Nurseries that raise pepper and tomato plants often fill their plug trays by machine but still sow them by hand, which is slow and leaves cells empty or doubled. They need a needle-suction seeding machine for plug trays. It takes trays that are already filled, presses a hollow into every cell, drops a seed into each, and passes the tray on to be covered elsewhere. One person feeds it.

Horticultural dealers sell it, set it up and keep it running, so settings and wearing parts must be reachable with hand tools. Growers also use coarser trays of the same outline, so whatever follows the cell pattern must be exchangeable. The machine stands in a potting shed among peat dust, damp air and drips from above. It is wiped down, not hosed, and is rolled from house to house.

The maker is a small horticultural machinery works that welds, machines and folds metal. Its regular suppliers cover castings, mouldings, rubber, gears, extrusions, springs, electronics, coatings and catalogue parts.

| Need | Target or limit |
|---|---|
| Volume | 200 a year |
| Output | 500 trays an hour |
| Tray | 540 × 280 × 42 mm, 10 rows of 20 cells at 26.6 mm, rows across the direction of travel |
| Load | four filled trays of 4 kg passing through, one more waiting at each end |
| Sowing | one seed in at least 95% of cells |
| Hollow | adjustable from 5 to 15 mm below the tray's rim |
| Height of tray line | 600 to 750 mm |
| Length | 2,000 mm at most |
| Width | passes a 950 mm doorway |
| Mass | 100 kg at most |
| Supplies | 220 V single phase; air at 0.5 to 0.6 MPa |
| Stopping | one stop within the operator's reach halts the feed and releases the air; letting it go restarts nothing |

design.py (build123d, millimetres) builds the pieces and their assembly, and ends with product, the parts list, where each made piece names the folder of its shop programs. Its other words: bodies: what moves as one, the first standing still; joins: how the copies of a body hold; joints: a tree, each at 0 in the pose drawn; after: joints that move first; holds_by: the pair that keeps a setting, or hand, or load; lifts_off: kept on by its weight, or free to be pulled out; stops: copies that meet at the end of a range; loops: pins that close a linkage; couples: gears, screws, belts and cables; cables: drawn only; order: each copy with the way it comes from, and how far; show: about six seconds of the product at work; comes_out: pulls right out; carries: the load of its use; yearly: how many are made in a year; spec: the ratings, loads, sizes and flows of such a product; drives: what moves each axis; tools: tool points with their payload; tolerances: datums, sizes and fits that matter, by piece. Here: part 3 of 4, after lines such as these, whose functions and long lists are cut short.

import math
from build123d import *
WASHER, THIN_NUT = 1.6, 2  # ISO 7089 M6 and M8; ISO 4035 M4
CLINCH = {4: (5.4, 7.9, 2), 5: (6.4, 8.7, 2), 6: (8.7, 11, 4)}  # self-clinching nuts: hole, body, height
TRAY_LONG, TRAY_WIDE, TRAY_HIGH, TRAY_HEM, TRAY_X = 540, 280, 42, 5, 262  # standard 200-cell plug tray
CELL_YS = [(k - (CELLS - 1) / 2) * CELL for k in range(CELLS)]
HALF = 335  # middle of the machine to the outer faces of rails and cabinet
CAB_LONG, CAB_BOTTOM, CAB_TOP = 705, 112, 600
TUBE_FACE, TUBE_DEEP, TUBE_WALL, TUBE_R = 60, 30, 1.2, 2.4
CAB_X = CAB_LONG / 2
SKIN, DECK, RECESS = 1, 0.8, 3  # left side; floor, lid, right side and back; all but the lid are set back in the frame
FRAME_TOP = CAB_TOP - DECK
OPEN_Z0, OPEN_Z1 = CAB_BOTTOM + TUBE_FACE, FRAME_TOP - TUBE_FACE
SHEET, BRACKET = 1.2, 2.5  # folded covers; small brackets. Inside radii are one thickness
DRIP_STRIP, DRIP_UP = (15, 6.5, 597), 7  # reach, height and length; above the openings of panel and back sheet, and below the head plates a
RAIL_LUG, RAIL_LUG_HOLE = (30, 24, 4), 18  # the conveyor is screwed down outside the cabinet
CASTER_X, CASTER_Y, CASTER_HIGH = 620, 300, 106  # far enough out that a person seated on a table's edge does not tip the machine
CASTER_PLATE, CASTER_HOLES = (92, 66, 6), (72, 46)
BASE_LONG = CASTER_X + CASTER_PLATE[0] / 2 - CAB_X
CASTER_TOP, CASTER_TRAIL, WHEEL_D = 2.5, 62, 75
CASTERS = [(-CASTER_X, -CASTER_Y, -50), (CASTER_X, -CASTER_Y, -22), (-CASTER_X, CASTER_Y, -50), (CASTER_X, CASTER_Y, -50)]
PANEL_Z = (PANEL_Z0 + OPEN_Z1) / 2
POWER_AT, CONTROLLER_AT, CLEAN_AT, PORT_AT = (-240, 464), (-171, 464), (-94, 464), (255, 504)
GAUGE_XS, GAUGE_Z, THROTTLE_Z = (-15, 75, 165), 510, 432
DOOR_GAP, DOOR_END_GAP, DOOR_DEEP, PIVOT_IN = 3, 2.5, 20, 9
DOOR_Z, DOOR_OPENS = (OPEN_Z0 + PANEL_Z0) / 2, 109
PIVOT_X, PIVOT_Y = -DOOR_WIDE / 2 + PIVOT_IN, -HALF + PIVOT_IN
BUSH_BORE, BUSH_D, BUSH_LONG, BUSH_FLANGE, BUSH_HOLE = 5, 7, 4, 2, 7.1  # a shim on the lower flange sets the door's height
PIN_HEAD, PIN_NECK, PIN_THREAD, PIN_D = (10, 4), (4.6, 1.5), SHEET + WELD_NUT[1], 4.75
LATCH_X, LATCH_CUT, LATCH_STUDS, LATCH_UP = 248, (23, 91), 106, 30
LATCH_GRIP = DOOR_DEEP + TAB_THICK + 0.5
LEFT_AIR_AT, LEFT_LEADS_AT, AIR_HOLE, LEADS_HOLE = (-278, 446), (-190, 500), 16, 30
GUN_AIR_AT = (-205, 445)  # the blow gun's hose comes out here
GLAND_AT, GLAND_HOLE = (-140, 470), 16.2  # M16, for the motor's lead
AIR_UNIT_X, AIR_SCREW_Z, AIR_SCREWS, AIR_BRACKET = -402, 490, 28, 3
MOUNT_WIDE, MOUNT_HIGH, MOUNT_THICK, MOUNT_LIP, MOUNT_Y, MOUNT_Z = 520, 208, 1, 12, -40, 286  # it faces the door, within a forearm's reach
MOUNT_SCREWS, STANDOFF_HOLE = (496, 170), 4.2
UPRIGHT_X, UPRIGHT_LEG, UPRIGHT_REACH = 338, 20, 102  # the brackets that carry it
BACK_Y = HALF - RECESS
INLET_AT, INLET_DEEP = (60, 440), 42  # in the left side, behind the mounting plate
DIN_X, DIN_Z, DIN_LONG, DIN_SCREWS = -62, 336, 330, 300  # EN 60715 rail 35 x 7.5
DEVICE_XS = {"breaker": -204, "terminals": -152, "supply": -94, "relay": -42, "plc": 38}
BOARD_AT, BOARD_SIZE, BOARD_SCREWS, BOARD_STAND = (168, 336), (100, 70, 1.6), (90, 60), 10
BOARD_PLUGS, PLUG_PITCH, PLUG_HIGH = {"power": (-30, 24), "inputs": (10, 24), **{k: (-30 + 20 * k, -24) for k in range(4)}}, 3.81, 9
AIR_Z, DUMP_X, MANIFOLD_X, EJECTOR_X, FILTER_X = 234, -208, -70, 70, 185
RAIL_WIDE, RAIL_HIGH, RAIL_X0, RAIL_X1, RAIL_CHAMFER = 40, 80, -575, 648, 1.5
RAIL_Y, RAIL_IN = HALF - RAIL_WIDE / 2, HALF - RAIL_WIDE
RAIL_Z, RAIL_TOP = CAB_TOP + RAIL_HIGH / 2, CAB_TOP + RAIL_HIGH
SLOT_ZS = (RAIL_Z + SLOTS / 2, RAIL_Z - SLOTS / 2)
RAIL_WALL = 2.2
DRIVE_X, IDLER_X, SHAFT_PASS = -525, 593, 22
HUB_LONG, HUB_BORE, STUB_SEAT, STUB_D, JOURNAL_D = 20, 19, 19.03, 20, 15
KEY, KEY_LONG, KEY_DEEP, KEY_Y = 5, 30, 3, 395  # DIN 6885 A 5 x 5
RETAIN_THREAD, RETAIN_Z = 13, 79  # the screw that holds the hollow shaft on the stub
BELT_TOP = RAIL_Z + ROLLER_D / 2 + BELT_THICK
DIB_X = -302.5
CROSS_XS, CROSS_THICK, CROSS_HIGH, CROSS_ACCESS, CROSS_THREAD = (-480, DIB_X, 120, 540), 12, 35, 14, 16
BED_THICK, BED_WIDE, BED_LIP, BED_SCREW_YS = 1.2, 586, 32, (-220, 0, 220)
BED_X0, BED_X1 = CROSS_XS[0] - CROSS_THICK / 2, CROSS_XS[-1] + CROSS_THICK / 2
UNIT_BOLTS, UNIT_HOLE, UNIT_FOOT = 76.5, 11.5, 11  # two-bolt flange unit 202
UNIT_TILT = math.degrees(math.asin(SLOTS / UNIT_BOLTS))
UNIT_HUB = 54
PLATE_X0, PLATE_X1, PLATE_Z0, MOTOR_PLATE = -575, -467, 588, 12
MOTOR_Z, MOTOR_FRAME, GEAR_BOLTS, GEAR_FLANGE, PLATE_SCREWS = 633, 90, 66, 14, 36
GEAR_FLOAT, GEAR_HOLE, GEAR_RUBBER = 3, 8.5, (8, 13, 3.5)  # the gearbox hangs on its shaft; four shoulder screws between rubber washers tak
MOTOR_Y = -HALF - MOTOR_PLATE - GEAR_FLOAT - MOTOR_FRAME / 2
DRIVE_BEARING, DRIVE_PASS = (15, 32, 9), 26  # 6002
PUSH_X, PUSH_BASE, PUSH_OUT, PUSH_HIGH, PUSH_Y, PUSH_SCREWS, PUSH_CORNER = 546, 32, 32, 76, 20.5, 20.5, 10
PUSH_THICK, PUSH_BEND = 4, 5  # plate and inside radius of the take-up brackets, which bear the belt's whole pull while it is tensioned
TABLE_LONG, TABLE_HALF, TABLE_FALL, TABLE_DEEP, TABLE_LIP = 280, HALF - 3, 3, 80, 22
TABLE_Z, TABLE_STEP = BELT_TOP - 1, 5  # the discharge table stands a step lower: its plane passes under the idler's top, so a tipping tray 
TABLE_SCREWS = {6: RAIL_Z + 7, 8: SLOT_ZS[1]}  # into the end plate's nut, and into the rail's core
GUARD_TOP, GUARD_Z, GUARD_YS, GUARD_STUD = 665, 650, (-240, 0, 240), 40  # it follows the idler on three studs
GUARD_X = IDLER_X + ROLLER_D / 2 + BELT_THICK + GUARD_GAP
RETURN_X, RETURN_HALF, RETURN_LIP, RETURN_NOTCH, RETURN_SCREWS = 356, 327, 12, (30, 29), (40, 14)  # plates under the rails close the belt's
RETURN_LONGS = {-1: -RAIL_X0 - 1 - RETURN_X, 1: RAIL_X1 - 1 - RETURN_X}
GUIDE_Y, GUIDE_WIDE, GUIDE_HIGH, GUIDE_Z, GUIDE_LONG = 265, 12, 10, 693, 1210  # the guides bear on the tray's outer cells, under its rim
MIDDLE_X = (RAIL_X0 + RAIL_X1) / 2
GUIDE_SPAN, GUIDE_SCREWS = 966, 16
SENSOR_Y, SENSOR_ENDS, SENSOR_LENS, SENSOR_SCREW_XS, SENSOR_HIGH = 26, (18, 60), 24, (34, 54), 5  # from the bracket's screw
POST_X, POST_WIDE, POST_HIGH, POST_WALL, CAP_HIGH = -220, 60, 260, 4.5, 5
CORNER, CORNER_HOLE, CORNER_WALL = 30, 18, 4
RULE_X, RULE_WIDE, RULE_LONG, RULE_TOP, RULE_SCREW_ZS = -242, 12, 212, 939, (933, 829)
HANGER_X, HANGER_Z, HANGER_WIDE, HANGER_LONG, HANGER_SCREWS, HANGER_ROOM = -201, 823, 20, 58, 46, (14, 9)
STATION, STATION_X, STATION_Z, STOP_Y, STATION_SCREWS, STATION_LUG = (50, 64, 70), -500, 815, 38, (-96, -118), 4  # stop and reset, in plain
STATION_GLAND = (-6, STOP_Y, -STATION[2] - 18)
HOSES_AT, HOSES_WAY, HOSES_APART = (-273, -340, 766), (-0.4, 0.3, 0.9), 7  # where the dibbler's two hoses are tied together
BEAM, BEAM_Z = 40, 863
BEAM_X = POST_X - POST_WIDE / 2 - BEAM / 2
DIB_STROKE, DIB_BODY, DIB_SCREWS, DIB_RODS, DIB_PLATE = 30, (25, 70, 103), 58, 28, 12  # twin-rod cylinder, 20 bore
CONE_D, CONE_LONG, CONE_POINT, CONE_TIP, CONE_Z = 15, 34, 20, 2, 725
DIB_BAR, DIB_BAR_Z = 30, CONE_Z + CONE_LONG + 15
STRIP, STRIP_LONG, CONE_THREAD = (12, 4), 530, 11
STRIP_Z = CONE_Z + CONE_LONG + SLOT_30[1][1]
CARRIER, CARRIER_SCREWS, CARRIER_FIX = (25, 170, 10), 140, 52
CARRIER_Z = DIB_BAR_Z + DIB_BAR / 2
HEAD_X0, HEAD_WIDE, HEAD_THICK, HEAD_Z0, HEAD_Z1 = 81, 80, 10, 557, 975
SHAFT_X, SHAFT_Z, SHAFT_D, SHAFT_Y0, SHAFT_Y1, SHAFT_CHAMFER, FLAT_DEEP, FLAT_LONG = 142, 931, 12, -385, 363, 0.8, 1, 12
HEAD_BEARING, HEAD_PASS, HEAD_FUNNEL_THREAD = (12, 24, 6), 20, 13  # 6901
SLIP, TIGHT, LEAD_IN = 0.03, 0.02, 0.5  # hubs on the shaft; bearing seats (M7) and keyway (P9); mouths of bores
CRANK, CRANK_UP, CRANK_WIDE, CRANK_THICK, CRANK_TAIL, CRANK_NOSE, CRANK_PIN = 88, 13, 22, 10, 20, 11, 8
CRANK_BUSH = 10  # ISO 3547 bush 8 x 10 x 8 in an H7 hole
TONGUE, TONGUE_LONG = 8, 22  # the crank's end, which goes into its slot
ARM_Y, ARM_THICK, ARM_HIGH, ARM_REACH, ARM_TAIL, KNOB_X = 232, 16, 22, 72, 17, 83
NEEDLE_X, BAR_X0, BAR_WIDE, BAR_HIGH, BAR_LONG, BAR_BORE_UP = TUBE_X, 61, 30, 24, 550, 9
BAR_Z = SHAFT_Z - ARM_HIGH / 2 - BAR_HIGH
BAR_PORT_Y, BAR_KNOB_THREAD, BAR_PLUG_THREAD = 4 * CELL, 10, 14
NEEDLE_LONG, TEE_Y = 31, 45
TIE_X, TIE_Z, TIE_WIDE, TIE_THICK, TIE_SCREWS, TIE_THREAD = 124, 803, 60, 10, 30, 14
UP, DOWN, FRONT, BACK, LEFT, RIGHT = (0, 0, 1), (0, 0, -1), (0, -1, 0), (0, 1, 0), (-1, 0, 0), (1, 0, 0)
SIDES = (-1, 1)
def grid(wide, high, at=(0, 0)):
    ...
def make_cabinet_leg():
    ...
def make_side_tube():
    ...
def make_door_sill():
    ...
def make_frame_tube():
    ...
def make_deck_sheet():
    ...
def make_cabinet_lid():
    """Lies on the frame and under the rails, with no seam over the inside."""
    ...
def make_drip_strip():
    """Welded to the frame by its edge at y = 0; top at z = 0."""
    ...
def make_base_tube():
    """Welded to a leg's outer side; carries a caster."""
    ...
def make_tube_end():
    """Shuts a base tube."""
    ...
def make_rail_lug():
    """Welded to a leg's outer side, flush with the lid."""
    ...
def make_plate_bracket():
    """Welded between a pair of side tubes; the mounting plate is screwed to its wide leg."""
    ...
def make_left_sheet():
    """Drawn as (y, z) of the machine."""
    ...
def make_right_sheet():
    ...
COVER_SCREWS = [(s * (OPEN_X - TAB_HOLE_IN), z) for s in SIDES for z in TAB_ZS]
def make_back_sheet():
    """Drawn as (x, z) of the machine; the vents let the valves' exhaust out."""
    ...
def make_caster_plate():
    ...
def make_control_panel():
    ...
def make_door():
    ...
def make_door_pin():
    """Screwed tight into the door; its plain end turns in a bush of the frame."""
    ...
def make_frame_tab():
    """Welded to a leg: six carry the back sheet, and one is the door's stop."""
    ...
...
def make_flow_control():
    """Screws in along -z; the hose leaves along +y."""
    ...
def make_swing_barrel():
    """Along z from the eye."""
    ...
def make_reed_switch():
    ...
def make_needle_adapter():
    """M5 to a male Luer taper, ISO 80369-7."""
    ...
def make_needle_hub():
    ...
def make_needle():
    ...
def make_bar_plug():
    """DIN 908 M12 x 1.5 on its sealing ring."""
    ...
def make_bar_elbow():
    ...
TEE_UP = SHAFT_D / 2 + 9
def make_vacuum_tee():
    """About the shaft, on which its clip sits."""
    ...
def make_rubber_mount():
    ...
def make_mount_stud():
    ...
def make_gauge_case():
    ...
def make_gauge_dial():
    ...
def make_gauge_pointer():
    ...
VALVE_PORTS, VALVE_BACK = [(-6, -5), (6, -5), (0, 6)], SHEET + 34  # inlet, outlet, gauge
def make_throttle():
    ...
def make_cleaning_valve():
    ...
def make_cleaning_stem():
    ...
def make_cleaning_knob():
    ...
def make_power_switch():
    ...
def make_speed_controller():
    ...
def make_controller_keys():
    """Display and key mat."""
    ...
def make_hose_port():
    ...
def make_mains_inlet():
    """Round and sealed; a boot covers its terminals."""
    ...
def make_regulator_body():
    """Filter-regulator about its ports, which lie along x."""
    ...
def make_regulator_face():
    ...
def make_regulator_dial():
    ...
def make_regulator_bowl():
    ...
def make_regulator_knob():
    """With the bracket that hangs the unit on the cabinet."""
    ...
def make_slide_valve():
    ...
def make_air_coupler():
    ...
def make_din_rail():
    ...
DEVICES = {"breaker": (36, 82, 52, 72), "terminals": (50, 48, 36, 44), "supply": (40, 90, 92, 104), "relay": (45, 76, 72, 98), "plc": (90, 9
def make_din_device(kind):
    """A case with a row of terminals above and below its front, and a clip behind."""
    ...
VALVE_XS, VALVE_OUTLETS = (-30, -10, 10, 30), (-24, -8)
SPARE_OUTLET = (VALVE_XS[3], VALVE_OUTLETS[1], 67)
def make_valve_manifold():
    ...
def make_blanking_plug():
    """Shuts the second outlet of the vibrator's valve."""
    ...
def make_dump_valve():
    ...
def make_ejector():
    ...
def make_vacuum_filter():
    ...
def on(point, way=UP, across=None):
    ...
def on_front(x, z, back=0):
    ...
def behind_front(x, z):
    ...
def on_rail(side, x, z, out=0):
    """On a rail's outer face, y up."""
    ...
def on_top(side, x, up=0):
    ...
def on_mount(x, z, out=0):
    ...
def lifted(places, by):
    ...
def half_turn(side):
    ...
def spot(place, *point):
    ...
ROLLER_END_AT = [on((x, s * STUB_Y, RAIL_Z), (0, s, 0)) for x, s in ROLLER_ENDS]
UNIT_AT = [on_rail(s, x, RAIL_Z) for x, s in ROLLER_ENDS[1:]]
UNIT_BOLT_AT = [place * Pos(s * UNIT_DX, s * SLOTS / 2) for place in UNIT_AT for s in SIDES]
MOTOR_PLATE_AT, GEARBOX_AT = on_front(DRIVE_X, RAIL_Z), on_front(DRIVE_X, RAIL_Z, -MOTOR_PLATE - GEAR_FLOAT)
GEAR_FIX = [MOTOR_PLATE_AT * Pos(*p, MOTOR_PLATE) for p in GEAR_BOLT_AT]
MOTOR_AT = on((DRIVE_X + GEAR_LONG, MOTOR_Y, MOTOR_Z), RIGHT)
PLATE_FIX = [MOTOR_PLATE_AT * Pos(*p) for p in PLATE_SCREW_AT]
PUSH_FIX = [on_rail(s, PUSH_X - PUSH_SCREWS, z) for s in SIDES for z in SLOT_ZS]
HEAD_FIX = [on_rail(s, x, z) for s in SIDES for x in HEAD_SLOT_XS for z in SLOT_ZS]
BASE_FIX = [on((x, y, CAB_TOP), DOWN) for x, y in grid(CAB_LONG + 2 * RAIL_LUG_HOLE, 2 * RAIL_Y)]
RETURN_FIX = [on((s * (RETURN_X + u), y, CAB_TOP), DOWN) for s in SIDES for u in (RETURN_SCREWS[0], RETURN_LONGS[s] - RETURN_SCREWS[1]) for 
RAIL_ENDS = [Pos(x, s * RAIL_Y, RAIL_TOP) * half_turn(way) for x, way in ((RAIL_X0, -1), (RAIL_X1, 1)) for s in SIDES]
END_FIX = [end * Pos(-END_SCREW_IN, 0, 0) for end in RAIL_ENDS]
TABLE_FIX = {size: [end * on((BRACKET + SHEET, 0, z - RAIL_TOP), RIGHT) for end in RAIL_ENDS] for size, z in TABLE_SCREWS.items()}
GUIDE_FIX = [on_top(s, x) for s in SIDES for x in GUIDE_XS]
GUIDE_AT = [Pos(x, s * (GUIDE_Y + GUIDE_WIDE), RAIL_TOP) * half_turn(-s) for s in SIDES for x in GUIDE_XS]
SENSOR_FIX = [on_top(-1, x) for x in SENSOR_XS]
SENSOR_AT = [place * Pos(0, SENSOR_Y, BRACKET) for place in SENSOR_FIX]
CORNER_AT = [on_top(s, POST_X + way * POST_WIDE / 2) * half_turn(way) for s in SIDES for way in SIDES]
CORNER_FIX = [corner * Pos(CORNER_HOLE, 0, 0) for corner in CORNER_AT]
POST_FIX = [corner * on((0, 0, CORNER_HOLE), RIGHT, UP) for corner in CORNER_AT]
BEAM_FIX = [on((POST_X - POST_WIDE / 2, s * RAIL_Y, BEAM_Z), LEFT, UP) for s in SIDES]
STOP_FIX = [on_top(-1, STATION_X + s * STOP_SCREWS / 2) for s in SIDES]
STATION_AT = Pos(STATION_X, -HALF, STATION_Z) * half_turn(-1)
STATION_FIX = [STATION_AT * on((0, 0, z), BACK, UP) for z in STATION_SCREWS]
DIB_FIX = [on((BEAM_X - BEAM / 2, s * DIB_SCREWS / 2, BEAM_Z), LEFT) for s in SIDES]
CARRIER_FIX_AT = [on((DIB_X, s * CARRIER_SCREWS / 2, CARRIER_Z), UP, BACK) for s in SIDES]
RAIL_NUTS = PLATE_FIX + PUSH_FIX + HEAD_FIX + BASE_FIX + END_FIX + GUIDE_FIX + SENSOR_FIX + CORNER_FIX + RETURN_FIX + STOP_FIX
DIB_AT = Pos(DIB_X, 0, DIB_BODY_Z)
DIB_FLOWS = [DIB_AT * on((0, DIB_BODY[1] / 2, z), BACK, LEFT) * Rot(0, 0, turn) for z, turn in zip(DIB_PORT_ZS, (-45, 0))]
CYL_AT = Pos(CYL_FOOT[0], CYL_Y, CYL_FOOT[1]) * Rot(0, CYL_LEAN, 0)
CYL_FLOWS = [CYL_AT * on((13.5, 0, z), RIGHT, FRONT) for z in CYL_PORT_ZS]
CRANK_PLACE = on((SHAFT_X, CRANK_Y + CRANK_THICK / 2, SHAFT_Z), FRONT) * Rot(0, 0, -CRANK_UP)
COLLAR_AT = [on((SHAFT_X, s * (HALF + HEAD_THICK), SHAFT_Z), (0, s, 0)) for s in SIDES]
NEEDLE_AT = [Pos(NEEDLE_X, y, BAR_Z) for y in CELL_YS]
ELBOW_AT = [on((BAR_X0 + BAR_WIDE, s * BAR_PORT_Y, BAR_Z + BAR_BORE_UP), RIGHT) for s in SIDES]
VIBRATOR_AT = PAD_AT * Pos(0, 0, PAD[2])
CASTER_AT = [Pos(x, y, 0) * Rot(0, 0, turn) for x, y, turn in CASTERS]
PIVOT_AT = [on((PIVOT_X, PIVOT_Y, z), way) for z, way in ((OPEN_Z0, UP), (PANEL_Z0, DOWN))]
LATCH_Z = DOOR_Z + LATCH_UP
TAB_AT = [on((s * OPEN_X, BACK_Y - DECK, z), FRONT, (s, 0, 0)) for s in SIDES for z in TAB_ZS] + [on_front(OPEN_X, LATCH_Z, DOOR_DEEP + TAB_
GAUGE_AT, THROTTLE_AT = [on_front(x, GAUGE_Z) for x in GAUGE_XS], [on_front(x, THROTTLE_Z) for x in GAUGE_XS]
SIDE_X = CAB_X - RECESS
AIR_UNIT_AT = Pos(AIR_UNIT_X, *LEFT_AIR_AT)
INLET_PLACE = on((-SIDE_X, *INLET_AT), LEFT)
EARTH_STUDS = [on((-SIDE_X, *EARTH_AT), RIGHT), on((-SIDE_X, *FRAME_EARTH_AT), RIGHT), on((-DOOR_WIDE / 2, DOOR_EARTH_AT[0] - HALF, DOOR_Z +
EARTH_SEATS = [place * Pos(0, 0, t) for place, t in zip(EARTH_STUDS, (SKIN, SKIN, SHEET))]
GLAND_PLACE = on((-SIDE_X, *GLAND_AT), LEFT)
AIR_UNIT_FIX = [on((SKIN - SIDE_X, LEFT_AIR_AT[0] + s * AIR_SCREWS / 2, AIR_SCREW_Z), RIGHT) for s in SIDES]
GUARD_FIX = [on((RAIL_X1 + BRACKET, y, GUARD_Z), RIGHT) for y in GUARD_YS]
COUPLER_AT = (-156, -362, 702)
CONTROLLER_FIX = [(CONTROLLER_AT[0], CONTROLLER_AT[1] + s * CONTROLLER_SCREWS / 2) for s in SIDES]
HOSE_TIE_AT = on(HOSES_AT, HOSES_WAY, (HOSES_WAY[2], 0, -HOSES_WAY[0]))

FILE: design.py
# ================================================================ hoses and leads
def unit(a, b):
    return tuple((Vector(b) - Vector(a)).normalized())


def dressed(corners, r):
    """A line laid straight from corner to corner, with bends of radius r."""
    marks = [("frame", corners[0], unit(*corners[:2]))]
    for a, b, c in zip(corners, corners[1:], corners[2:]):
        into, out = Vector(unit(a, b)), Vector(unit(b, c))
        room = min(math.dist(a, b) * (0.9 if a == corners[0] else 0.48), math.dist(b, c) * (0.9 if c == corners[-1] else 0.48))
        back = min(r * math.tan(math.radians(into.get_angle(out)) / 2), room)
        marks += [("frame", tuple(Vector(b) - into * back), tuple(into)), ("frame", tuple(Vector(b) + out * back), tuple(out))]
    return marks + [("frame", corners[-1], unit(*corners[-2:]))]


def hanging(first, points, last):
    """A line that runs on freely from the marks before it, through the points, to the marks after it."""
    line = [first[-1][1], *points, last[0][1]]
    ways = [tuple((Vector(unit(a, b)) + Vector(unit(b, c))).normalized()) for a, b, c in zip(line, line[1:], line[2:])]
    return first + [("frame", p, way) for p, way in zip(points, ways)] + last


def end(body, place, point, way):
    return [(body, spot(place, *point), unit(spot(place, 0, 0, 0), spot(place, *way)))]


def across(a, b, y, r):
    """From one socket to another, both of which look along y, crossing over at that depth."""
    return dressed([a, (a[0], y, a[2]), (b[0], y, b[2]), b], r)


def cable(d, finish, marks):
    return {"d": d, "finish": finish, "through": [[body, [round(v, 2) for v in p], [round(v, 3) for v in way]] for body, p, way in marks]}


def terminal(kind, k, row):
    wide, high, shoulder, _ = DEVICES[kind]
    return DEVICE_XS[kind] + 6 * (k - (wide // 6 - 2) / 2), MOUNT_Y - shoulder + 1, DIN_Z + row * 0.375 * high


def air_port(x, dx, dz, out):
    return x + dx, MOUNT_Y - out, AIR_Z + dz


def valve_port(k, side):
    return air_port(MANIFOLD_X, VALVE_XS[k], VALVE_OUTLETS[side], 67)


def panel_port(at, k):
    return at[0] + VALVE_PORTS[k][0], VALVE_BACK - HALF, at[1] + VALVE_PORTS[k][1]


def board_plug(name, dx=0):
    return BOARD_AT[0] + BOARD_PLUGS[name][0] + dx, MOUNT_Y + MOUNT_THICK - BOARD_STAND - BOARD_SIZE[2] - PLUG_HIGH, BOARD_AT[1] + BOARD_PLUGS[name][1]


def out_of_port(source, y, dx, dz, r):
    """From a socket through the panel's port, and up in the bundle in front of the rail."""
    x, z = PORT_AT[0] + dx, PORT_AT[1] + dz
    inside = dressed([source, (source[0], y, source[2]), (x, y, z), (x, -HALF - 14, z)], r)
    return inside, [(228 + dx, -402 - dx, 500 + dz), (172 + dx, -410 + dz, 550), (148 + dx, -396 + dz, 625)]


def out_of_side(source, y, dy, dz, r):
    """From a socket through the grommet in the left side, and round toward the front."""
    gy, gz = LEFT_LEADS_AT[0] + dy, LEFT_LEADS_AT[1] + dz
    inside = dressed([source, (source[0], y, source[2]), (-240, gy, gz), (-CAB_X - 4, gy, gz)], r)
    return inside, [(-396 - dy, gy - 36, gz + 24), (-394 - dy, -300, 552 + dz)]


def to_head(source, y, offset, r, points, last):
    inside, bundle = out_of_port(source, y, *offset, r)
    return hanging(inside, bundle + points, last)


def to_left(source, y, offset, r, points, last):
    inside, bundle = out_of_side(source, y, *offset, r)
    return hanging(inside, bundle + points, last)


def coiled_hose():
    """The blow gun's hose hangs from the front post in a U, and goes in through the left side to the dump valve's second outlet."""
    spine = [(-218, -387, 754), (-219, -388, 742), (-220, -389, 668), (-222, -390, 602), (-238, -390, 534), (-261, -390, 460), (-296, -390, 390), (-334, -385, 326), (-383, -377, 296), (-430, -368, 329), (-450, -360, 395), (-455, -356, 462), (-452, -354, 520)]
    turns = [0.5, 1, 1, 1.5, 2, 2.5, 3, 3, 3.5, 3.5, 2.5, 1.5]  # from each point of the spine to the next
    hoop = [(-198 + 30 * math.cos(a), y, 793 + 30 * math.sin(a)) for a, y in zip([math.radians(60 * k + 30) for k in range(10)], (-343, -339.5, -343, -349, -355, -358, -358, -358, -359, -362))]
    points, phase = [(-158, -358, 765), *hoop[:9], (-214, -380, 778), (-190, -394, 752)], 0
    for k, (a, b, n) in enumerate(zip(spine, spine[1:], turns)):
        before, after = Vector(unit(spine[max(k - 1, 0)], b)), Vector(unit(a, spine[min(k + 2, len(spine) - 1)]))
        for i in range(round(6 * n)):
            t, phase = (i + 1) / (6 * n), phase + math.pi / 3
            side = Vector(FRONT).cross(before * (1 - t) + after * t).normalized()
            points.append(tuple(Vector(a) * (1 - t) + Vector(b) * t + (side * math.cos(phase) + Vector(FRONT) * math.sin(phase)) * 31))
    inside = dressed([(-390, *GUN_AIR_AT), (-290, *GUN_AIR_AT), (-290, MOUNT_Y - 20, AIR_Z - 22), air_port(DUMP_X, -23, -22, 20)], 30)
    return hanging([("frame", (*COUPLER_AT[:2], COUPLER_AT[2] - 16), UP), ("frame", COUPLER_AT, UP)], points + [(-434, -304, 520), (-456, -256, 496), (-460, -214, 462)], inside)


HOSE, LIVE, NEUTRAL, EARTH, PLUS, MINUS, LEAD, PALE_LEAD = "#dfe3e4 plastic", "brown plastic", "blue plastic", "#9bb520 plastic", "red plastic", "black plastic", "black rubber", "#c9cbcc plastic"
THROTTLES = [(x, THROTTLE_Z) for x in GAUGE_XS]
FILTER_PORTS = [air_port(FILTER_X, x, z, 50) for x, z in grid(15, 15)]
TEE_Z = SHAFT_Z + TEE_UP
INLET_PINS = [spot(INLET_PLACE, x, y, -INLET_DEEP) for x, y in ((-4, -3), (0, 4), (4, -3))]
POWER_PINS = [(POWER_AT[0] + s * 5, 42 - HALF, POWER_AT[1]) for s in SIDES]
CONTROLLER_PINS = [(CONTROLLER_AT[0] + x, 100 - HALF, CONTROLLER_AT[1] + z) for x, z in ((4, -28), (-16, -28), (-6, -28), (16, -28), (0, 24))]
LUG, FRAME_LUG, DOOR_LUG = [spot(seat, 0, -18, 2.5) for seat in EARTH_SEATS]


def through_rail_gap(dx):
    """Side by side round the cabinet's corner, and up between motor and rail."""
    return [(-368, -339, 563 - dx), (-330, -343, 566 - dx), (-286 + 0.8 * dx, -341.5, 590 - 0.7 * dx), (-272 + dx, -341.5, 645), (-267 + dx, -343, 704)]


def to_dibbler(source, y, offset, side, points, last):
    tied = end("frame", HOSE_TIE_AT, (side * HOSES_APART / 2, 0, 0), UP)
    return hanging(to_left(source, y, offset, 24, through_rail_gap((side + 1) * HOSES_APART / 2), tied), points, last)


def hoses():
    return [
        cable(8, "#f2361b plastic", coiled_hose()),
        cable(8, HOSE, dressed([(AIR_UNIT_X + 37, *LEFT_AIR_AT), (-300, *LEFT_AIR_AT), (-300, -200, AIR_Z - 24), (DUMP_X, -170, AIR_Z - 24), air_port(DUMP_X, 0, -24, 51)], 30)),
        cable(8, HOSE, dressed([air_port(DUMP_X, 0, -6, 51), air_port(DUMP_X, 0, -6, 100), air_port(MANIFOLD_X, -84, 18, 100), air_port(MANIFOLD_X, -84, 18, 15), air_port(MANIFOLD_X, -54, 18, 15)], 30)),
        cable(6, HOSE, to_dibbler(valve_port(0, 0), -255, (-5, 3), -1, [(-324, -294, 826), (-353, -230, 878), (-356, -170, 916), (-338, -100, 958), (-326, -20, 976), (-334, 34, 945), (-338, 45, 895)], end("frame", DIB_FLOWS[0], FLOW_HOSE, FRONT))),
        cable(6, HOSE, to_dibbler(valve_port(0, 1), -216, (-1, -3.5), 1, [(-317, -292, 828), (-346, -228, 878), (-349, -168, 916), (-330, -100, 958), (-310, -25, 976), (-303, 30, 962)], end("frame", DIB_FLOWS[1], FLOW_HOSE, FRONT))),
        cable(6, HOSE, to_head(valve_port(1, 0), -248, (2, -6), 24, [(128, -374, 672)], end("swing barrel", CYL_FLOWS[0], FLOW_HOSE, FRONT))),
        cable(6, HOSE, to_head(valve_port(1, 1), -226, (-6, -3), 24, [(126, -388, 712), (110, -372, 775)], end("swing barrel", CYL_FLOWS[1], FLOW_HOSE, FRONT))),
        *[cable(6, HOSE, across(port, panel_port(at, 0), y, 24)) for port, at, y in zip((valve_port(2, 0), valve_port(2, 1), valve_port(3, 0)), THROTTLES, (-205, -193, -239))],
        *[cable(4, HOSE, across(panel_port(at, 2), (at[0], 20 - HALF, GAUGE_Z), -278, 18)) for at in THROTTLES],
        cable(6, HOSE, dressed([air_port(MANIFOLD_X, 62, 18, 15), air_port(MANIFOLD_X, 90, 18, 15), air_port(MANIFOLD_X, 90, 18, 165), (CLEAN_AT[0] - 6, -235, CLEAN_AT[1] - 5), panel_port(CLEAN_AT, 0)], 24)),
        cable(6, HOSE, across(panel_port(THROTTLES[0], 1), air_port(EJECTOR_X, -9, 0, 46), -264, 24)),
        cable(6, HOSE, across(air_port(EJECTOR_X, 9, 0, 46), FILTER_PORTS[0], -139, 24)),
        cable(6, HOSE, across(panel_port(THROTTLES[1], 1), FILTER_PORTS[1], -198, 24)),
        cable(6, HOSE, across(panel_port(CLEAN_AT, 1), FILTER_PORTS[2], -232, 24)),
        cable(8, HOSE, to_head(FILTER_PORTS[3], -167, (5, 5), 30, [(150, -380, 692), (172, -362, 742), (205, -340, 794), (250, -310, 849), (260, -268, 892), (238, -200, 933), (208, -100, 955), (200, 10, 950)], [("needle bar", (SHAFT_X + 21, TEE_Y, TEE_Z), LEFT)])),
        cable(6, HOSE, to_head(panel_port(THROTTLES[2], 1), -266, (-5, 6), 24, [(146, -371, 692), (170, -350, 744), (192, -328, 792), (194, -270, 822), (192, -130, 836)], end("trough", VIBRATOR_AT, (0, -22, 26), BACK))),
        *[cable(6, HOSE, [("needle bar", (SHAFT_X, TEE_Y + s * 20, TEE_Z), (0, s, 0)), ("needle bar", (SHAFT_X - 22, s * (BAR_PORT_Y - 8), TEE_Z + 8), unit((0, 0, 0), (-2, s, 0))), *end("needle bar", elbow, (0, 17, 9), FRONT)]) for s, elbow in zip(SIDES, ELBOW_AT)],
    ]


def leads():
    t, in_slot = terminal, lambda x: (x, 7 - HALF, SLOT_ZS[0])
    over_plate = lambda first, to, y: dressed([*first, (to[0], *first[-1][1:]), (to[0], y, first[-1][2]), (to[0], y, to[2]), to], 10)
    return [
        cable(2.5, LIVE, over_plate(INLET_PINS[:1], t("breaker", 0, 1), -105)),
        cable(2.5, NEUTRAL, over_plate(INLET_PINS[2:], t("breaker", 4, 1), -112)),
        cable(2.5, EARTH, dressed([INLET_PINS[1], (-290, *INLET_PINS[1][1:]), (-290, 90, 395), (*LUG[:2], 395), LUG], 9)),
        cable(2.5, EARTH, over_plate([LUG, (*LUG[:2], 404)], t("terminals", 6, 1), -106)),
        cable(2.5, EARTH, hanging([("door", DOOR_LUG, DOWN), ("door", (PIVOT_X, PIVOT_Y, 270), DOWN)], [(-258, -324, 240), (-242, -300, 228), (-270, -256, 228), (-326, -242, 252)], [("frame", FRAME_LUG, UP)])),
        cable(2.5, LIVE, across(t("breaker", 0, -1), POWER_PINS[0], -187, 10)),
        cable(2.5, LIVE, across(POWER_PINS[1], t("terminals", 0, 1), -137, 10)),
        cable(2.5, NEUTRAL, across(t("breaker", 4, -1), t("terminals", 3, -1), -117, 10)),
        *[cable(2.5, colour, across(t("terminals", k, -1), t("supply", n, -1), y, 10)) for colour, k, n, y in ((LIVE, 0, 0, -159), (NEUTRAL, 4, 1, -159), (EARTH, 6, 2, -159))],
        cable(2.5, LIVE, across(t("terminals", 1, -1), t("relay", 0, -1), -148, 10)),
        cable(2.5, LIVE, across(t("relay", 0, 1), CONTROLLER_PINS[0], -153, 10)),
        *[cable(2.5, colour, across(t("terminals", k, 1), CONTROLLER_PINS[n], y, 10)) for colour, k, n, y in ((NEUTRAL, 3, 1, -170), (EARTH, 5, 2, -170))],
        cable(8, LEAD, hanging(dressed([CONTROLLER_PINS[4], (CONTROLLER_PINS[4][0], GLAND_AT[0], CONTROLLER_PINS[4][2]), (-300, *GLAND_AT), spot(GLAND_PLACE, 0, 0, 27)], 30), [(-416, -174, 486), (-418, -230, 522), (-414, -300, 547), (-399, -365, 551)], [("frame", (DRIVE_X + 135, MOTOR_Y + 3, MOTOR_Z - 42), UP)])),
        *[cable(2, colour, across(t("supply", k, 1), t(kind, n, 1), y, 8)) for colour, k, kind, n, y in ((PLUS, 0, "plc", 0, -172), (MINUS, 3, "plc", 1, -167), (PLUS, 1, "relay", 1, -158), (MINUS, 4, "relay", 2, -161))],
        cable(2, PLUS, across(t("relay", 5, 1), board_plug("power", -PLUG_PITCH / 2), -151, 8)),
        cable(2, MINUS, across(t("plc", 2, 1), board_plug("power", PLUG_PITCH / 2), -156, 8)),
        cable(3.5, LEAD, across(t("relay", 2, -1), air_port(DUMP_X, 0, 34, 50), -165, 14)),
        cable(2, PLUS, across(t("relay", 5, -1), t("plc", 0, -1), -135, 8)),
        cable(3, LEAD, across(t("plc", 4, -1), air_port(DUMP_X, 17, -24, 40), -170, 14)),
        cable(4, LEAD, across(t("plc", 12, -1), board_plug("inputs"), -151, 16)),
        cable(3.5, LEAD, across(t("plc", 2, -1), CONTROLLER_PINS[3], -187, 14)),
        *[cable(3.5, LEAD, across(board_plug(k), air_port(MANIFOLD_X, VALVE_XS[k], 34, 62), y, 14)) for k, y in enumerate((-151, -144, -144, -144))],
        cable(3, LEAD, to_left(t("plc", 5, 1), -198, (2, 8), 14, [(-374, -336, 577), (-360, -341, 615), (-358, -341, 671), (-363, -328, 687), (-362, -300, 686)], end("frame", SENSOR_AT[0], (SENSOR_ENDS[0], 0, SENSOR_HIGH / 2), RIGHT))),
        cable(3, LEAD, to_left(t("plc", 7, 1), -172, (6, 7), 14, [(-388, -338, 580), (-390, -341, 615), (-384, -341, 650), (-364, -335, 659.5), *map(in_slot, (-335, -300, -100, -70)), (-44, -335, 660.5), (-28, -341, 672), (-24, -329, 687), (-21, -300, 686)], end("frame", SENSOR_AT[1], (SENSOR_ENDS[0], 0, SENSOR_HIGH / 2), RIGHT))),
        cable(3, PALE_LEAD, to_head(t("plc", 11, 1), -178, (8, -3.5), 14, [(132, -394, 706), (96, -384, 752)], end("swing barrel", CYL_AT, (0, -15, 82), UP))),
        # the first goes up behind the dibbler's hoses, the second between rail and gearbox
        cable(3, PALE_LEAD, to_left(t("plc", 9, 1), -180, (4, 3), 14, [*through_rail_gap(-5)[:-1], (-274, -336, 704), (-274, -310, 770), (-296, -280, 835), (-290, -255, BEAM_Z), (-285, -220, BEAM_Z), (-285, -100, BEAM_Z), (-295, -66, BEAM_Z + 2)], end("frame", DIB_AT, (0, -DIB_BODY[1] / 2 - 4, DIB_PISTON[0] - 4), BACK))),
        cable(5, PALE_LEAD, to_left(t("relay", 4, 1), -149, (4, -7.5), 18, [(-416, -340, 588), (-417, -342, 630), (-418, -343, 672), (-422, -347, 692), (-448, -364, 704)], end("frame", STATION_AT, STATION_GLAND, UP))),
    ]


# ================================================================ assembly
if __name__ == "__main__":
    leg, side_tube, frame_tube, rail_lug, upright, caster_plate = make_cabinet_leg(), make_side_tube(), make_frame_tube(), make_rail_lug(), make_plate_bracket(), make_caster_plate()
    rail, cross, roller, hub, stub = make_side_rail(), make_cross_member(), make_roller_tube(), make_roller_hub(), make_stub_shaft()
    push, end_plate, table, guide, holder, sensor_bracket = make_take_up_bracket(), make_end_plate(), make_table(), make_tray_guide(), make_guide_bracket(), make_sensor_bracket()
    cone, collar, arm, drop, trough_end, saddle, door_pin = make_dibble_cone(), make_shaft_collar(), make_swing_arm(), make_drop_tube(), make_trough_end(), make_trough_saddle(), make_door_pin()
    caster_top, caster_fork, caster_wheel, housing, insert = make_caster_top(), make_caster_fork(), make_caster_wheel(), make_flange_housing(), make_flange_insert()
    gauge, dial, pointer, throttle, flow, sensor = make_gauge_case(), make_gauge_dial(), make_gauge_pointer(), make_throttle(), make_flow_control(), make_tray_sensor()
    adapter, needle_hub, needle, plug, elbow, rubber, rubber_stud = make_needle_adapter(), make_needle_hub(), make_needle(), make_bar_plug(), make_bar_elbow(), make_rubber_mount(), make_mount_stud()
    cap, corner, bush, weld_nut, tab = make_post_cap(), make_corner_bracket(), make_door_bush(), make_weld_nut(), make_frame_tab()
    slot_nut, slot_nut_8, slot_nut_30 = make_slot_nut(6), make_slot_nut(8), make_slot_nut(6, 7.5, 2.2, 7)
    knob = {long: make_star_knob(long) for long in (12, 30, 50)}
    nut = {d: make_nut(d) for d in (4, 5, 6, 10, 12, 16, 22, 40)}
    clinch = {d: make_clinch_nut(d) for d in CLINCH}

    socket = {size: make_cap_screw(*size) for size in ((5, 16), (5, 35), (6, 12), (6, 20), (6, 35), (8, 16), (8, 20))}
    button = {size: make_button_screw(*size) for size in ((3, 6), (3, 8), (3, 12), (4, 6), (4, 10), (4, 12), (5, 8), (5, 10), (5, 12), (6, 12), (6, 16), (6, 20))}
    sunk = {size: make_sunk_screw(*size) for size in ((5, 20), (6, 20))}
    bolt = {size: make_hex_bolt(*size) for size in ((5, 25), (6, 60), (8, 25))}
    grub = {size: make_set_screw(*size) for size in ((4, 16), (5, 6), (6, 12))}
    washer, washer_8, standoff, gear_rubber = make_ring(6.4, 12, WASHER), make_ring(8.4, 16, WASHER), make_ring(3, STANDOFF_HOLE, BOARD_STAND), make_ring(*GEAR_RUBBER)
    thin_nut, knurled_nut, flange_screw, port_plug = make_nut(4, THIN_NUT), make_knurled_nut(), make_flange_screw(), make_port_plug()
    air_grommet, drip_strip, base_tube, tube_end = make_grommet(AIR_HOLE, 9), make_drip_strip(), make_base_tube(), make_tube_end()
    guard_stud, gear_screw = make_threaded_rod(4, GUARD_STUD), make_shoulder_screw(GEAR_FLANGE + 2 * GEAR_FLOAT)
    earth_stud, lug, toothed = make_earth_stud(), make_ring_lug(), make_ring(5.3, 10, 0.6)
    head_inner, head_outer = make_ring(HEAD_BEARING[0], 15.8, HEAD_BEARING[2]), make_ring(15.9, *HEAD_BEARING[1:])
    frame_y, frame_zs = HALF - TUBE_DEEP / 2, (CAB_BOTTOM + TUBE_FACE / 2, FRAME_TOP - TUBE_FACE / 2)

    assembly = Compound(children=[
        *[Pos(x, y, CAB_BOTTOM) * leg for x, y in grid(CAB_LONG - TUBE_FACE, 2 * frame_y)],  # Cabinet leg
        *[Pos(s * (CAB_X - TUBE_DEEP / 2), 0, z) * side_tube for s in SIDES for z in frame_zs],  # Side tube
        *[Pos(0, s * frame_y, frame_zs[k]) * frame_tube for s, k in ((-1, 1), (1, 1), (1, 0))],  # Frame tube
        Pos(0, -frame_y, frame_zs[0]) * make_door_sill(),  # Door sill-1
        Pos(0, 0, OPEN_Z0 - RECESS - DECK) * make_deck_sheet(),  # Deck sheet-1
        Pos(0, 0, FRAME_TOP) * make_cabinet_lid(),  # Cabinet lid-1
        *[Pos(i * CAB_X, j * RAIL_Y, CAB_TOP - RAIL_LUG[2]) * half_turn(i) * rail_lug for i in SIDES for j in SIDES],  # Rail lug
        *[Pos(s * UPRIGHT_X, MOUNT_Y - SHEET / 2, OPEN_Z0) * half_turn(s) * upright for s in SIDES],  # Plate bracket
        on((-SIDE_X, 0, 0), RIGHT) * make_left_sheet(),  # Left sheet-1
        on((SIDE_X - DECK, 0, 0), RIGHT) * make_right_sheet(),  # Right sheet-1
        on((0, BACK_Y, 0), FRONT) * make_back_sheet(),  # Back sheet-1
        *[on((x, BACK_Y, z), BACK) * button[4, 6] for x, z in COVER_SCREWS],  # Cover screw
        Pos(0, -HALF, PANEL_Z) * make_control_panel(),  # Control panel-1
        *[place * tab for place in TAB_AT],  # Frame tab
        *[Pos(0, s * HALF, OPEN_Z1 + DRIP_UP) * half_turn(-s) * drip_strip for s in SIDES],  # Drip strip
        *[Pos(i * CAB_X, j * frame_y, frame_zs[0]) * half_turn(i) * base_tube for j in SIDES for i in SIDES],  # Base tube
        *[Pos(i * (CAB_X + BASE_LONG), j * frame_y, frame_zs[0]) * half_turn(i) * tube_end for j in SIDES for i in SIDES],  # Tube end
        *[Pos(x, y, CASTER_HIGH) * caster_plate for x, y, _ in CASTERS],  # Caster plate
        *[Pos(x, y, 0) * caster_top for x, y, _ in CASTERS],  # Caster top
        *[place * caster_fork for place in CASTER_AT],  # Caster fork
        *[place * on((CASTER_TRAIL, 0, WHEEL_D / 2), BACK) * caster_wheel for place in CASTER_AT],  # Caster wheel
        *[on((*p, CASTER_HIGH - CASTER_TOP), DOWN) * flange_screw for x, y, _ in CASTERS for p in grid(*CASTER_HOLES, (x, y))],  # Caster bolt
        Pos(0, -HALF, DOOR_Z) * make_door(),  # Door-1
        *[place * bush for place in PIVOT_AT],  # Door bush
        PIVOT_AT[0] * Pos(0, 0, BUSH_FLANGE) * make_ring(BUSH_BORE, 10, DOOR_END_GAP - BUSH_FLANGE),  # Door shim-1
        *[place * weld_nut for place in lifted(PIVOT_AT, DOOR_END_GAP + SHEET)],  # Door nut
        *[place * door_pin for place in lifted(PIVOT_AT, DOOR_END_GAP + PIN_THREAD)],  # Door pin
        on_front(LATCH_X, DOOR_Z) * make_latch_body(),  # Latch body-1
        on_front(LATCH_X, LATCH_Z) * make_latch_spindle(),  # Latch spindle-1
        on_front(LATCH_X, LATCH_Z, LATCH_GRIP + 3) * make_latch_cam(),  # Latch cam-1
        on((LATCH_X, LATCH_GRIP + 3 - HALF, LATCH_Z), BACK) * button[5, 8],  # Cam screw-1
        *[behind_front(LATCH_X, DOOR_Z + s * LATCH_STUDS / 2) * nut[4] for s in SIDES],  # Latch nut
        on_front(*POWER_AT) * make_power_switch(),  # Power switch-1
        *[place * nut[22] for place in (behind_front(*POWER_AT), INLET_PLACE * on((0, 0, -SKIN), DOWN))],  # Button nut
        on_front(*CONTROLLER_AT) * make_speed_controller(),  # Speed controller-1
        on_front(*CONTROLLER_AT) * make_controller_keys(),  # Controller keys-1
        *[on_front(*p, -7) * button[4, 12] for p in CONTROLLER_FIX],  # Controller screw
        *[behind_front(*p) * nut[4] for p in CONTROLLER_FIX],  # Controller nut
        on_front(*CLEAN_AT) * make_cleaning_valve(),  # Cleaning valve-1
        on_front(*CLEAN_AT) * make_cleaning_stem(),  # Cleaning stem-1
        on_front(*CLEAN_AT) * make_cleaning_knob(),  # Cleaning knob-1
        *[place * throttle for place in THROTTLE_AT],  # Throttle
        *[place * nut[12] for place in (*THROTTLE_AT, on_front(*CLEAN_AT))],  # Valve nut
        *[place * gauge for place in GAUGE_AT],  # Gauge case
        *[place * dial for place in GAUGE_AT],  # Gauge dial
        *[place * pointer for place in GAUGE_AT],  # Gauge pointer
        *[behind_front(x, GAUGE_Z) * nut[10] for x in GAUGE_XS],  # Gauge nut
        on_front(*PORT_AT) * make_hose_port(),  # Hose port-1
        behind_front(*PORT_AT) * nut[40],  # Port nut-1
        *[on((-SIDE_X, *p), RIGHT) * air_grommet for p in (LEFT_AIR_AT, GUN_AIR_AT)],  # Air grommet
        on((-SIDE_X, *LEFT_LEADS_AT), RIGHT) * make_grommet(LEADS_HOLE, 24),  # Lead grommet-1
        GLAND_PLACE * make_cable_gland(),  # Cable gland-1
        GLAND_PLACE * on((0, 0, -SKIN), DOWN) * nut[16],  # Gland nut-1
        AIR_UNIT_AT * make_regulator_body(),  # Regulator body-1
        AIR_UNIT_AT * make_regulator_face(),  # Regulator gauge-1
        AIR_UNIT_AT * make_regulator_dial(),  # Regulator dial-1
        AIR_UNIT_AT * make_regulator_bowl(),  # Regulator bowl-1
        AIR_UNIT_AT * make_regulator_knob(),  # Regulator head-1
        *[place * button[5, 10] for place in AIR_UNIT_FIX],  # Regulator screw
        *[place * on((0, 0, -SKIN - AIR_BRACKET), DOWN) * nut[5] for place in AIR_UNIT_FIX],  # Regulator nut
        AIR_UNIT_AT * on((-21, 0, 0), LEFT) * make_slide_valve(),  # Slide valve-1
        Pos(*COUPLER_AT) * make_air_coupler(),  # Air coupler-1
        INLET_PLACE * make_mains_inlet(),  # Mains inlet-1
        *[place * earth_stud for place in EARTH_STUDS],  # Earth stud
        *[place * lug for place in EARTH_SEATS],  # Earth lug
        *[place * toothed for place in lifted(EARTH_SEATS, 0.8)],  # Toothed washer
        *[place * nut[5] for place in lifted(EARTH_SEATS, 1.4)],  # Earth nut
        *[on_mount(*p, SHEET) * clinch[5] for p in MOUNT_FIX],  # Bracket nut
        on_mount(0, 0) * make_mounting_plate(),  # Mounting plate-1
        *[on((x, MOUNT_Y + MOUNT_THICK, z), BACK) * button[5, 8] for x, z in MOUNT_FIX],  # Mounting screw
        on_mount(DIN_X, DIN_Z) * make_din_rail(),  # DIN rail-1
        *[on((x, MOUNT_Y + MOUNT_THICK, z), BACK) * clinch[4] for x, z in DIN_FIX + AIR_FIX],  # Clinch nut
        *[on_mount(*p, 1) * button[4, 6] for p in DIN_FIX],  # DIN rail screw
        *[on_mount(*p, 5) * button[4, 10] for p in AIR_FIX],  # Device screw
        on_mount(DEVICE_XS["breaker"], DIN_Z) * make_din_device("breaker"),  # Circuit breaker-1
        on_mount(DEVICE_XS["terminals"], DIN_Z) * make_din_device("terminals"),  # Terminal block-1
        on_mount(DEVICE_XS["supply"], DIN_Z) * make_din_device("supply"),  # Power supply-1
        on_mount(DEVICE_XS["relay"], DIN_Z) * make_din_device("relay"),  # Safety relay-1
        on_mount(DEVICE_XS["plc"], DIN_Z) * make_din_device("plc"),  # PLC-1
        *[on_mount(*p, -MOUNT_THICK) * standoff for p in grid(*BOARD_SCREWS, BOARD_AT)],  # Board standoff
        on_mount(*BOARD_AT, BOARD_STAND - MOUNT_THICK) * make_valve_board(),  # Valve driver board-1
        *[on_mount(*p, BOARD_STAND - MOUNT_THICK + BOARD_SIZE[2]) * button[3, 6] for p in grid(*BOARD_SCREWS, BOARD_AT)],  # Board screw
        on_mount(DUMP_X, AIR_Z) * make_dump_valve(),  # Dump valve-1
        on_mount(MANIFOLD_X, AIR_Z) * make_valve_manifold(),  # Valve manifold-1
        on_mount(MANIFOLD_X, AIR_Z) * Pos(*SPARE_OUTLET) * make_blanking_plug(),  # Blanking plug-1
        on_mount(EJECTOR_X, AIR_Z) * make_ejector(),  # Vacuum ejector-1
        on_mount(FILTER_X, AIR_Z) * make_vacuum_filter(),  # Vacuum filter-1

        *[Pos(0, s * RAIL_Y, RAIL_Z) * Rot(90 + 90 * s, 0, 0) * rail for s in SIDES],  # Side rail
        *[place * slot_nut for place in RAIL_NUTS],  # Rail nut
        *[place * slot_nut_8 for place in UNIT_BOLT_AT],  # Bearing nut
        *[place * washer for place in lifted(BASE_FIX, RAIL_LUG[2])],  # Base washer
        *[place * button[6, 16] for place in lifted(BASE_FIX, RAIL_LUG[2] + WASHER)],  # Base screw
        Pos(-RETURN_X, 0, CAB_TOP) * half_turn(-1) * make_return_plate(RETURN_LONGS[-1]),  # Infeed return plate-1
        Pos(RETURN_X, 0, CAB_TOP) * make_return_plate(RETURN_LONGS[1]),  # Discharge return plate-1
        *[place * button[6, 12] for place in lifted(RETURN_FIX, SHEET)],  # Return plate screw
        *[Pos(x, 0, RAIL_Z) * cross for x in CROSS_XS],  # Cross member
        *[on_rail(s, x, RAIL_Z, RAIL_WALL - RAIL_WIDE) * socket[8, 16] for s in SIDES for x in CROSS_XS],  # Cross screw
        Pos(0, 0, RAIL_Z) * make_slider_bed(),  # Slider bed-1
        *[on((x, y, RAIL_Z), way) * button[5, 12] for x, way in ((BED_X0 - BED_THICK, LEFT), (BED_X1 + BED_THICK, RIGHT)) for y in BED_SCREW_YS],  # Bed screw
        *[on((x, 0, RAIL_Z), BACK) * roller for x in (DRIVE_X, IDLER_X)],  # Roller tube
        *[place * hub for place in ROLLER_END_AT],  # Roller hub
        ROLLER_END_AT[0] * make_drive_stub(),  # Drive stub-1
        *[place * stub for place in ROLLER_END_AT[1:]],  # Stub shaft
        on((DRIVE_X, -KEY_Y, RAIL_Z + JOURNAL_D / 2 - KEY_DEEP), UP, BACK) * make_key(),  # Drive key-1
        Pos(DRIVE_X, 0, RAIL_Z) * make_belt(),  # Belt-1
        *[place * Rot(0, 0, UNIT_TILT) * housing for place in UNIT_AT],  # Flange bearing housing
        *[place * insert for place in UNIT_AT],  # Flange bearing insert
        *[place * on((0, JOURNAL_D / 2 + 6, 30.5), BACK) * grub[5, 6] for place in UNIT_AT],  # Insert set screw
        *[place * washer_8 for place in lifted(UNIT_BOLT_AT, UNIT_FOOT)],  # Bearing washer
        *[place * bolt[8, 25] for place in lifted(UNIT_BOLT_AT, UNIT_FOOT + WASHER)],  # Bearing bolt
        *[on((PUSH_X, s * HALF, RAIL_Z), (0, s, 0)) * push for s in SIDES],  # Take-up bracket
        *[place * button[6, 12] for place in lifted(PUSH_FIX, PUSH_THICK)],  # Take-up fixing screw
        *[on((IDLER_X - UNIT_HUB / 2 - 60, s * (HALF + PUSH_Y), RAIL_Z), LEFT) * bolt[6, 60] for s in SIDES],  # Take-up screw
        *[on((x, s * (HALF + PUSH_Y), RAIL_Z), way) * nut[6] for x, way in ((PUSH_X - PUSH_THICK, LEFT), (PUSH_X, RIGHT)) for s in SIDES],  # Take-up nut
        MOTOR_PLATE_AT * make_motor_plate(),  # Motor plate-1
        *[place * sunk[6, 20] for place in lifted(PLATE_FIX, MOTOR_PLATE)],  # Motor plate screw
        MOTOR_PLATE_AT * Pos(0, 0, MOTOR_PLATE - DRIVE_BEARING[2]) * make_ring(DRIVE_BEARING[0], 20.4, DRIVE_BEARING[2]),  # Drive bearing inner ring-1
        MOTOR_PLATE_AT * Pos(0, 0, MOTOR_PLATE - DRIVE_BEARING[2]) * make_ring(20.5, *DRIVE_BEARING[1:]),  # Drive bearing outer ring-1
        GEARBOX_AT * Pos(0, 0, -GEAR_FLOAT) * make_ring(JOURNAL_D + 0.1, 20, GEAR_FLOAT),  # Drive spacer-1
        *[place * gear_rubber for z in (0, GEAR_FLOAT + GEAR_FLANGE) for place in lifted(GEAR_FIX, z + (GEAR_FLOAT - GEAR_RUBBER[2]) / 2)],  # Gearbox rubber
        GEARBOX_AT * make_gearbox(),  # Gearbox-1
        GEARBOX_AT * make_output_shaft(),  # Gearbox output-1
        GEARBOX_AT * Pos(0, 0, RETAIN_Z) * make_ring(5.3, 20, 1.5),  # Retaining washer-1
        GEARBOX_AT * Pos(0, 0, RETAIN_Z + 1.5) * button[5, 12],  # Retaining screw-1
        GEARBOX_AT * Pos(0, 0, MOTOR_FRAME) * make_output_cap(),  # Output cap-1
        *[GEARBOX_AT * Pos(s * 24, 0, MOTOR_FRAME + 8) * button[3, 12] for s in SIDES],  # Cap screw
        MOTOR_AT * make_motor(),  # Belt motor-1
        MOTOR_AT * Pos(0, 0, 103) * make_fan_cover(),  # Fan cover-1
        *[place * gear_screw for place in GEAR_FIX],  # Gearbox screw
        *[place * end_plate for place in RAIL_ENDS],  # End plate
        *[place * on((0, 0, TABLE_SCREWS[6] - RAIL_TOP), LEFT) * clinch[6] for place in RAIL_ENDS],  # End plate nut
        *[place * button[6, 12] for place in lifted(END_FIX, BRACKET)],  # End plate screw
        *[Pos(x + way * BRACKET, 0, z) * half_turn(way) * Rot(0, TABLE_FALL, 0) * table for x, z, way in ((RAIL_X0, TABLE_Z, -1), (RAIL_X1, TABLE_Z - TABLE_STEP, 1))],  # Table
        *[place * washer_8 for place in TABLE_FIX[8]],  # Table washer
        *[place * socket[8, 20] for place in lifted(TABLE_FIX[8], WASHER)],  # Table screw
        *[place * washer for place in TABLE_FIX[6]],  # Upper table washer
        *[place * socket[6, 12] for place in lifted(TABLE_FIX[6], WASHER)],  # Upper table screw
        Pos(GUARD_X, 0, GUARD_TOP) * make_nip_guard(),  # Nip guard-1
        *[on((GUARD_X + GUARD_STUD, y, GUARD_Z), RIGHT) * guard_stud for y in GUARD_YS],  # Guard stud
        *[place * thin_nut for place in lifted(GUARD_FIX, -THIN_NUT) + lifted(GUARD_FIX, SHEET)],  # Guard nut
        *[Pos(MIDDLE_X, s * (GUIDE_Y + GUIDE_WIDE / 2), GUIDE_Z) * half_turn(-s) * guide for s in SIDES],  # Tray guide
        *[place * holder for place in GUIDE_AT],  # Guide bracket
        *[place * on((s * GUIDE_SCREWS / 2, -BRACKET, GUIDE_Z - RAIL_TOP), FRONT) * button[4, 10] for place in GUIDE_AT for s in SIDES],  # Guide screw
        *[place * knob[12] for place in lifted(GUIDE_FIX, BRACKET)],  # Guide knob
        *[place * sensor_bracket for place in SENSOR_FIX],  # Sensor bracket
        *[place * button[6, 12] for place in lifted(SENSOR_FIX, BRACKET)],  # Sensor bracket screw
        *[place * sensor for place in SENSOR_AT],  # Tray sensor
        *[place * Pos(x, 0, SENSOR_HIGH) * button[3, 8] for place in SENSOR_AT for x in SENSOR_SCREW_XS],  # Sensor screw
        Pos(TRAY_X, 0, BELT_TOP) * make_tray(),  # Plug tray-1

        on_top(-1, POST_X) * make_front_post(),  # Front post-1
        on_top(1, POST_X) * make_rear_post(),  # Rear post-1
        *[on_top(s, POST_X, POST_HIGH) * cap for s in SIDES],  # Post cap
        *[place * slot_nut for place in POST_FIX + BEAM_FIX],  # Post nut
        *[place * corner for place in CORNER_AT],  # Corner bracket
        *[place * button[6, 12] for place in lifted(CORNER_FIX + POST_FIX, CORNER_WALL)],  # Corner screw
        STATION_AT * make_stop_station(),  # Stop station-1
        STATION_AT * Pos(0, STOP_Y, 0) * make_stop_button(),  # Emergency stop button-1
        STATION_AT * on((STATION[0] / 2, STATION[1] / 2, -STATION[2] / 2), RIGHT) * make_reset_button(),  # Reset button-1
        *[place * button[6, 16] for place in lifted(STATION_FIX, STATION_LUG)],  # Station screw
        *[place * on((0, 0, -PUSH_THICK), DOWN) * nut[6] for place in STATION_FIX],  # Station nut
        Pos(STATION_X, -HALF, RAIL_TOP) * make_stop_bracket(),  # Stop bracket-1
        *[place * button[6, 12] for place in lifted(STOP_FIX, PUSH_THICK)],  # Stop bracket screw
        on_front(RULE_X, RULE_TOP) * make_height_rule(),  # Height rule-1
        *[on_front(RULE_X, z, -SKIN) * button[3, 6] for z in RULE_SCREW_ZS],  # Rule screw
        on_front(HANGER_X, HANGER_Z) * make_hose_hanger(),  # Hose hanger-1
        *[on_front(HANGER_X, HANGER_Z + s * HANGER_SCREWS / 2, -SHEET) * button[3, 6] for s in SIDES],  # Hanger screw
        Pos(BEAM_X, 0, BEAM_Z) * make_dibbler_beam(),  # Dibbler beam-1
        *[place * knob[50] for place in lifted(BEAM_FIX, BEAM)],  # Beam knob
        *[place * slot_nut for place in DIB_FIX],  # Beam nut
        DIB_AT * make_dibbler_body(),  # Dibbler cylinder-1
        DIB_AT * make_dibbler_rods(),  # Dibbler rods-1
        DIB_AT * make_dibbler_switch(),  # Dibbler switch-1
        HOSE_TIE_AT * make_cable_tie(),  # Cable tie-1
        *[place * socket[6, 35] for place in lifted(DIB_FIX, DIB_BODY[0])],  # Cylinder screw
        *[DIB_AT * on((0, -DIB_BODY[1] / 2, z), FRONT) * port_plug for z in DIB_PORT_ZS],  # Port plug
        *[place * flow for place in DIB_FLOWS + CYL_FLOWS],  # Flow control
        Pos(DIB_X, 0, CARRIER_Z) * make_dibble_carrier(),  # Dibble carrier-1
        *[on((DIB_X, s * CARRIER_FIX / 2, CARRIER_Z), DOWN) * sunk[5, 20] for s in SIDES],  # Carrier screw
        Pos(DIB_X, 0, DIB_BAR_Z) * make_dibble_bar(),  # Dibble bar-1
        *[place * slot_nut_30 for place in CARRIER_FIX_AT],  # Dibble bar nut
        *[place * washer for place in lifted(CARRIER_FIX_AT, CARRIER[2])],  # Dibble bar washer
        *[place * socket[6, 20] for place in lifted(CARRIER_FIX_AT, CARRIER[2] + WASHER)],  # Dibble bar screw
        Pos(DIB_X, 0, STRIP_Z) * make_cone_strip(),  # Cone strip-1
        *[Pos(DIB_X, y, STRIP_Z + STRIP[1]) * grub[4, 16] for y in CELL_YS],  # Cone stud
        *[Pos(DIB_X, y, CONE_Z + CONE_LONG) * cone for y in CELL_YS],  # Dibble cone

        on_front(0, 0) * make_front_head_plate(),  # Front head plate-1
        on((0, HALF, 0), FRONT) * make_rear_head_plate(),  # Rear head plate-1
        *[place * washer for place in lifted(HEAD_FIX, HEAD_THICK)],  # Head washer
        *[place * button[6, 20] for place in lifted(HEAD_FIX, HEAD_THICK + WASHER)],  # Head screw
        Pos(TIE_X, 0, TIE_Z) * make_tie_bar(),  # Tie bar-1
        *[on_rail(s, *p, HEAD_THICK) * sunk[5, 20] for s in SIDES for p in TIE_SCREW_AT],  # Tie screw
        *[place * head_inner for place in lifted(COLLAR_AT, -HEAD_BEARING[2])],  # Shaft bearing inner ring
        *[place * head_outer for place in lifted(COLLAR_AT, -HEAD_BEARING[2])],  # Shaft bearing outer ring
        Pos(SHAFT_X, 0, SHAFT_Z) * make_swing_shaft(),  # Swing shaft-1
        *[place * collar for place in COLLAR_AT],  # Shaft collar
        *[place * on((SHAFT_D / 2 + 6, 0, COLLAR_SCREW_Z), RIGHT) * grub[5, 6] for place in COLLAR_AT],  # Collar set screw
        *[on((SHAFT_X, s * ARM_Y + ARM_THICK / 2, SHAFT_Z), FRONT) * arm for s in SIDES],  # Swing arm
        *[on((SHAFT_X + SHAFT_D / 2 - FLAT_DEEP + 12, s * ARM_Y, SHAFT_Z), RIGHT) * grub[6, 12] for s in SIDES],  # Arm set screw
        Pos(SHAFT_X, TEE_Y, SHAFT_Z) * make_vacuum_tee(),  # Vacuum tee-1
        Pos(NEEDLE_X, 0, BAR_Z) * make_vacuum_bar(),  # Vacuum bar-1
        *[on((NEEDLE_X, s * BAR_LONG / 2, BAR_Z + BAR_BORE_UP), (0, s, 0)) * plug for s in SIDES],  # Bar plug
        *[place * elbow for place in ELBOW_AT],  # Bar elbow
        *[Pos(KNOB_X, s * ARM_Y, SHAFT_Z + ARM_HIGH / 2) * knob[30] for s in SIDES],  # Bar knob
        *[place * adapter for place in NEEDLE_AT],  # Needle adapter
        *[place * needle_hub for place in NEEDLE_AT],  # Needle hub
        *[place * needle for place in NEEDLE_AT],  # Needle
        CRANK_PLACE * make_crank(),  # Crank-1
        CRANK_PLACE * Pos(-CRANK, 0, 0) * make_ring(CRANK_PIN + SLIP, CRANK_BUSH + 2 * TIGHT, TONGUE),  # Crank bush-1
        CRANK_PLACE * on((SHAFT_D / 2 - FLAT_DEEP + 25, 0, CRANK_THICK / 2), RIGHT) * bolt[5, 25],  # Crank bolt-1
        CRANK_PLACE * on((CRANK_TAIL, 0, CRANK_THICK / 2), RIGHT) * nut[5],  # Crank lock nut-1
        CYL_AT * make_swing_barrel(),  # Swing cylinder-1
        CYL_AT * make_reed_switch(),  # Reed switch-1
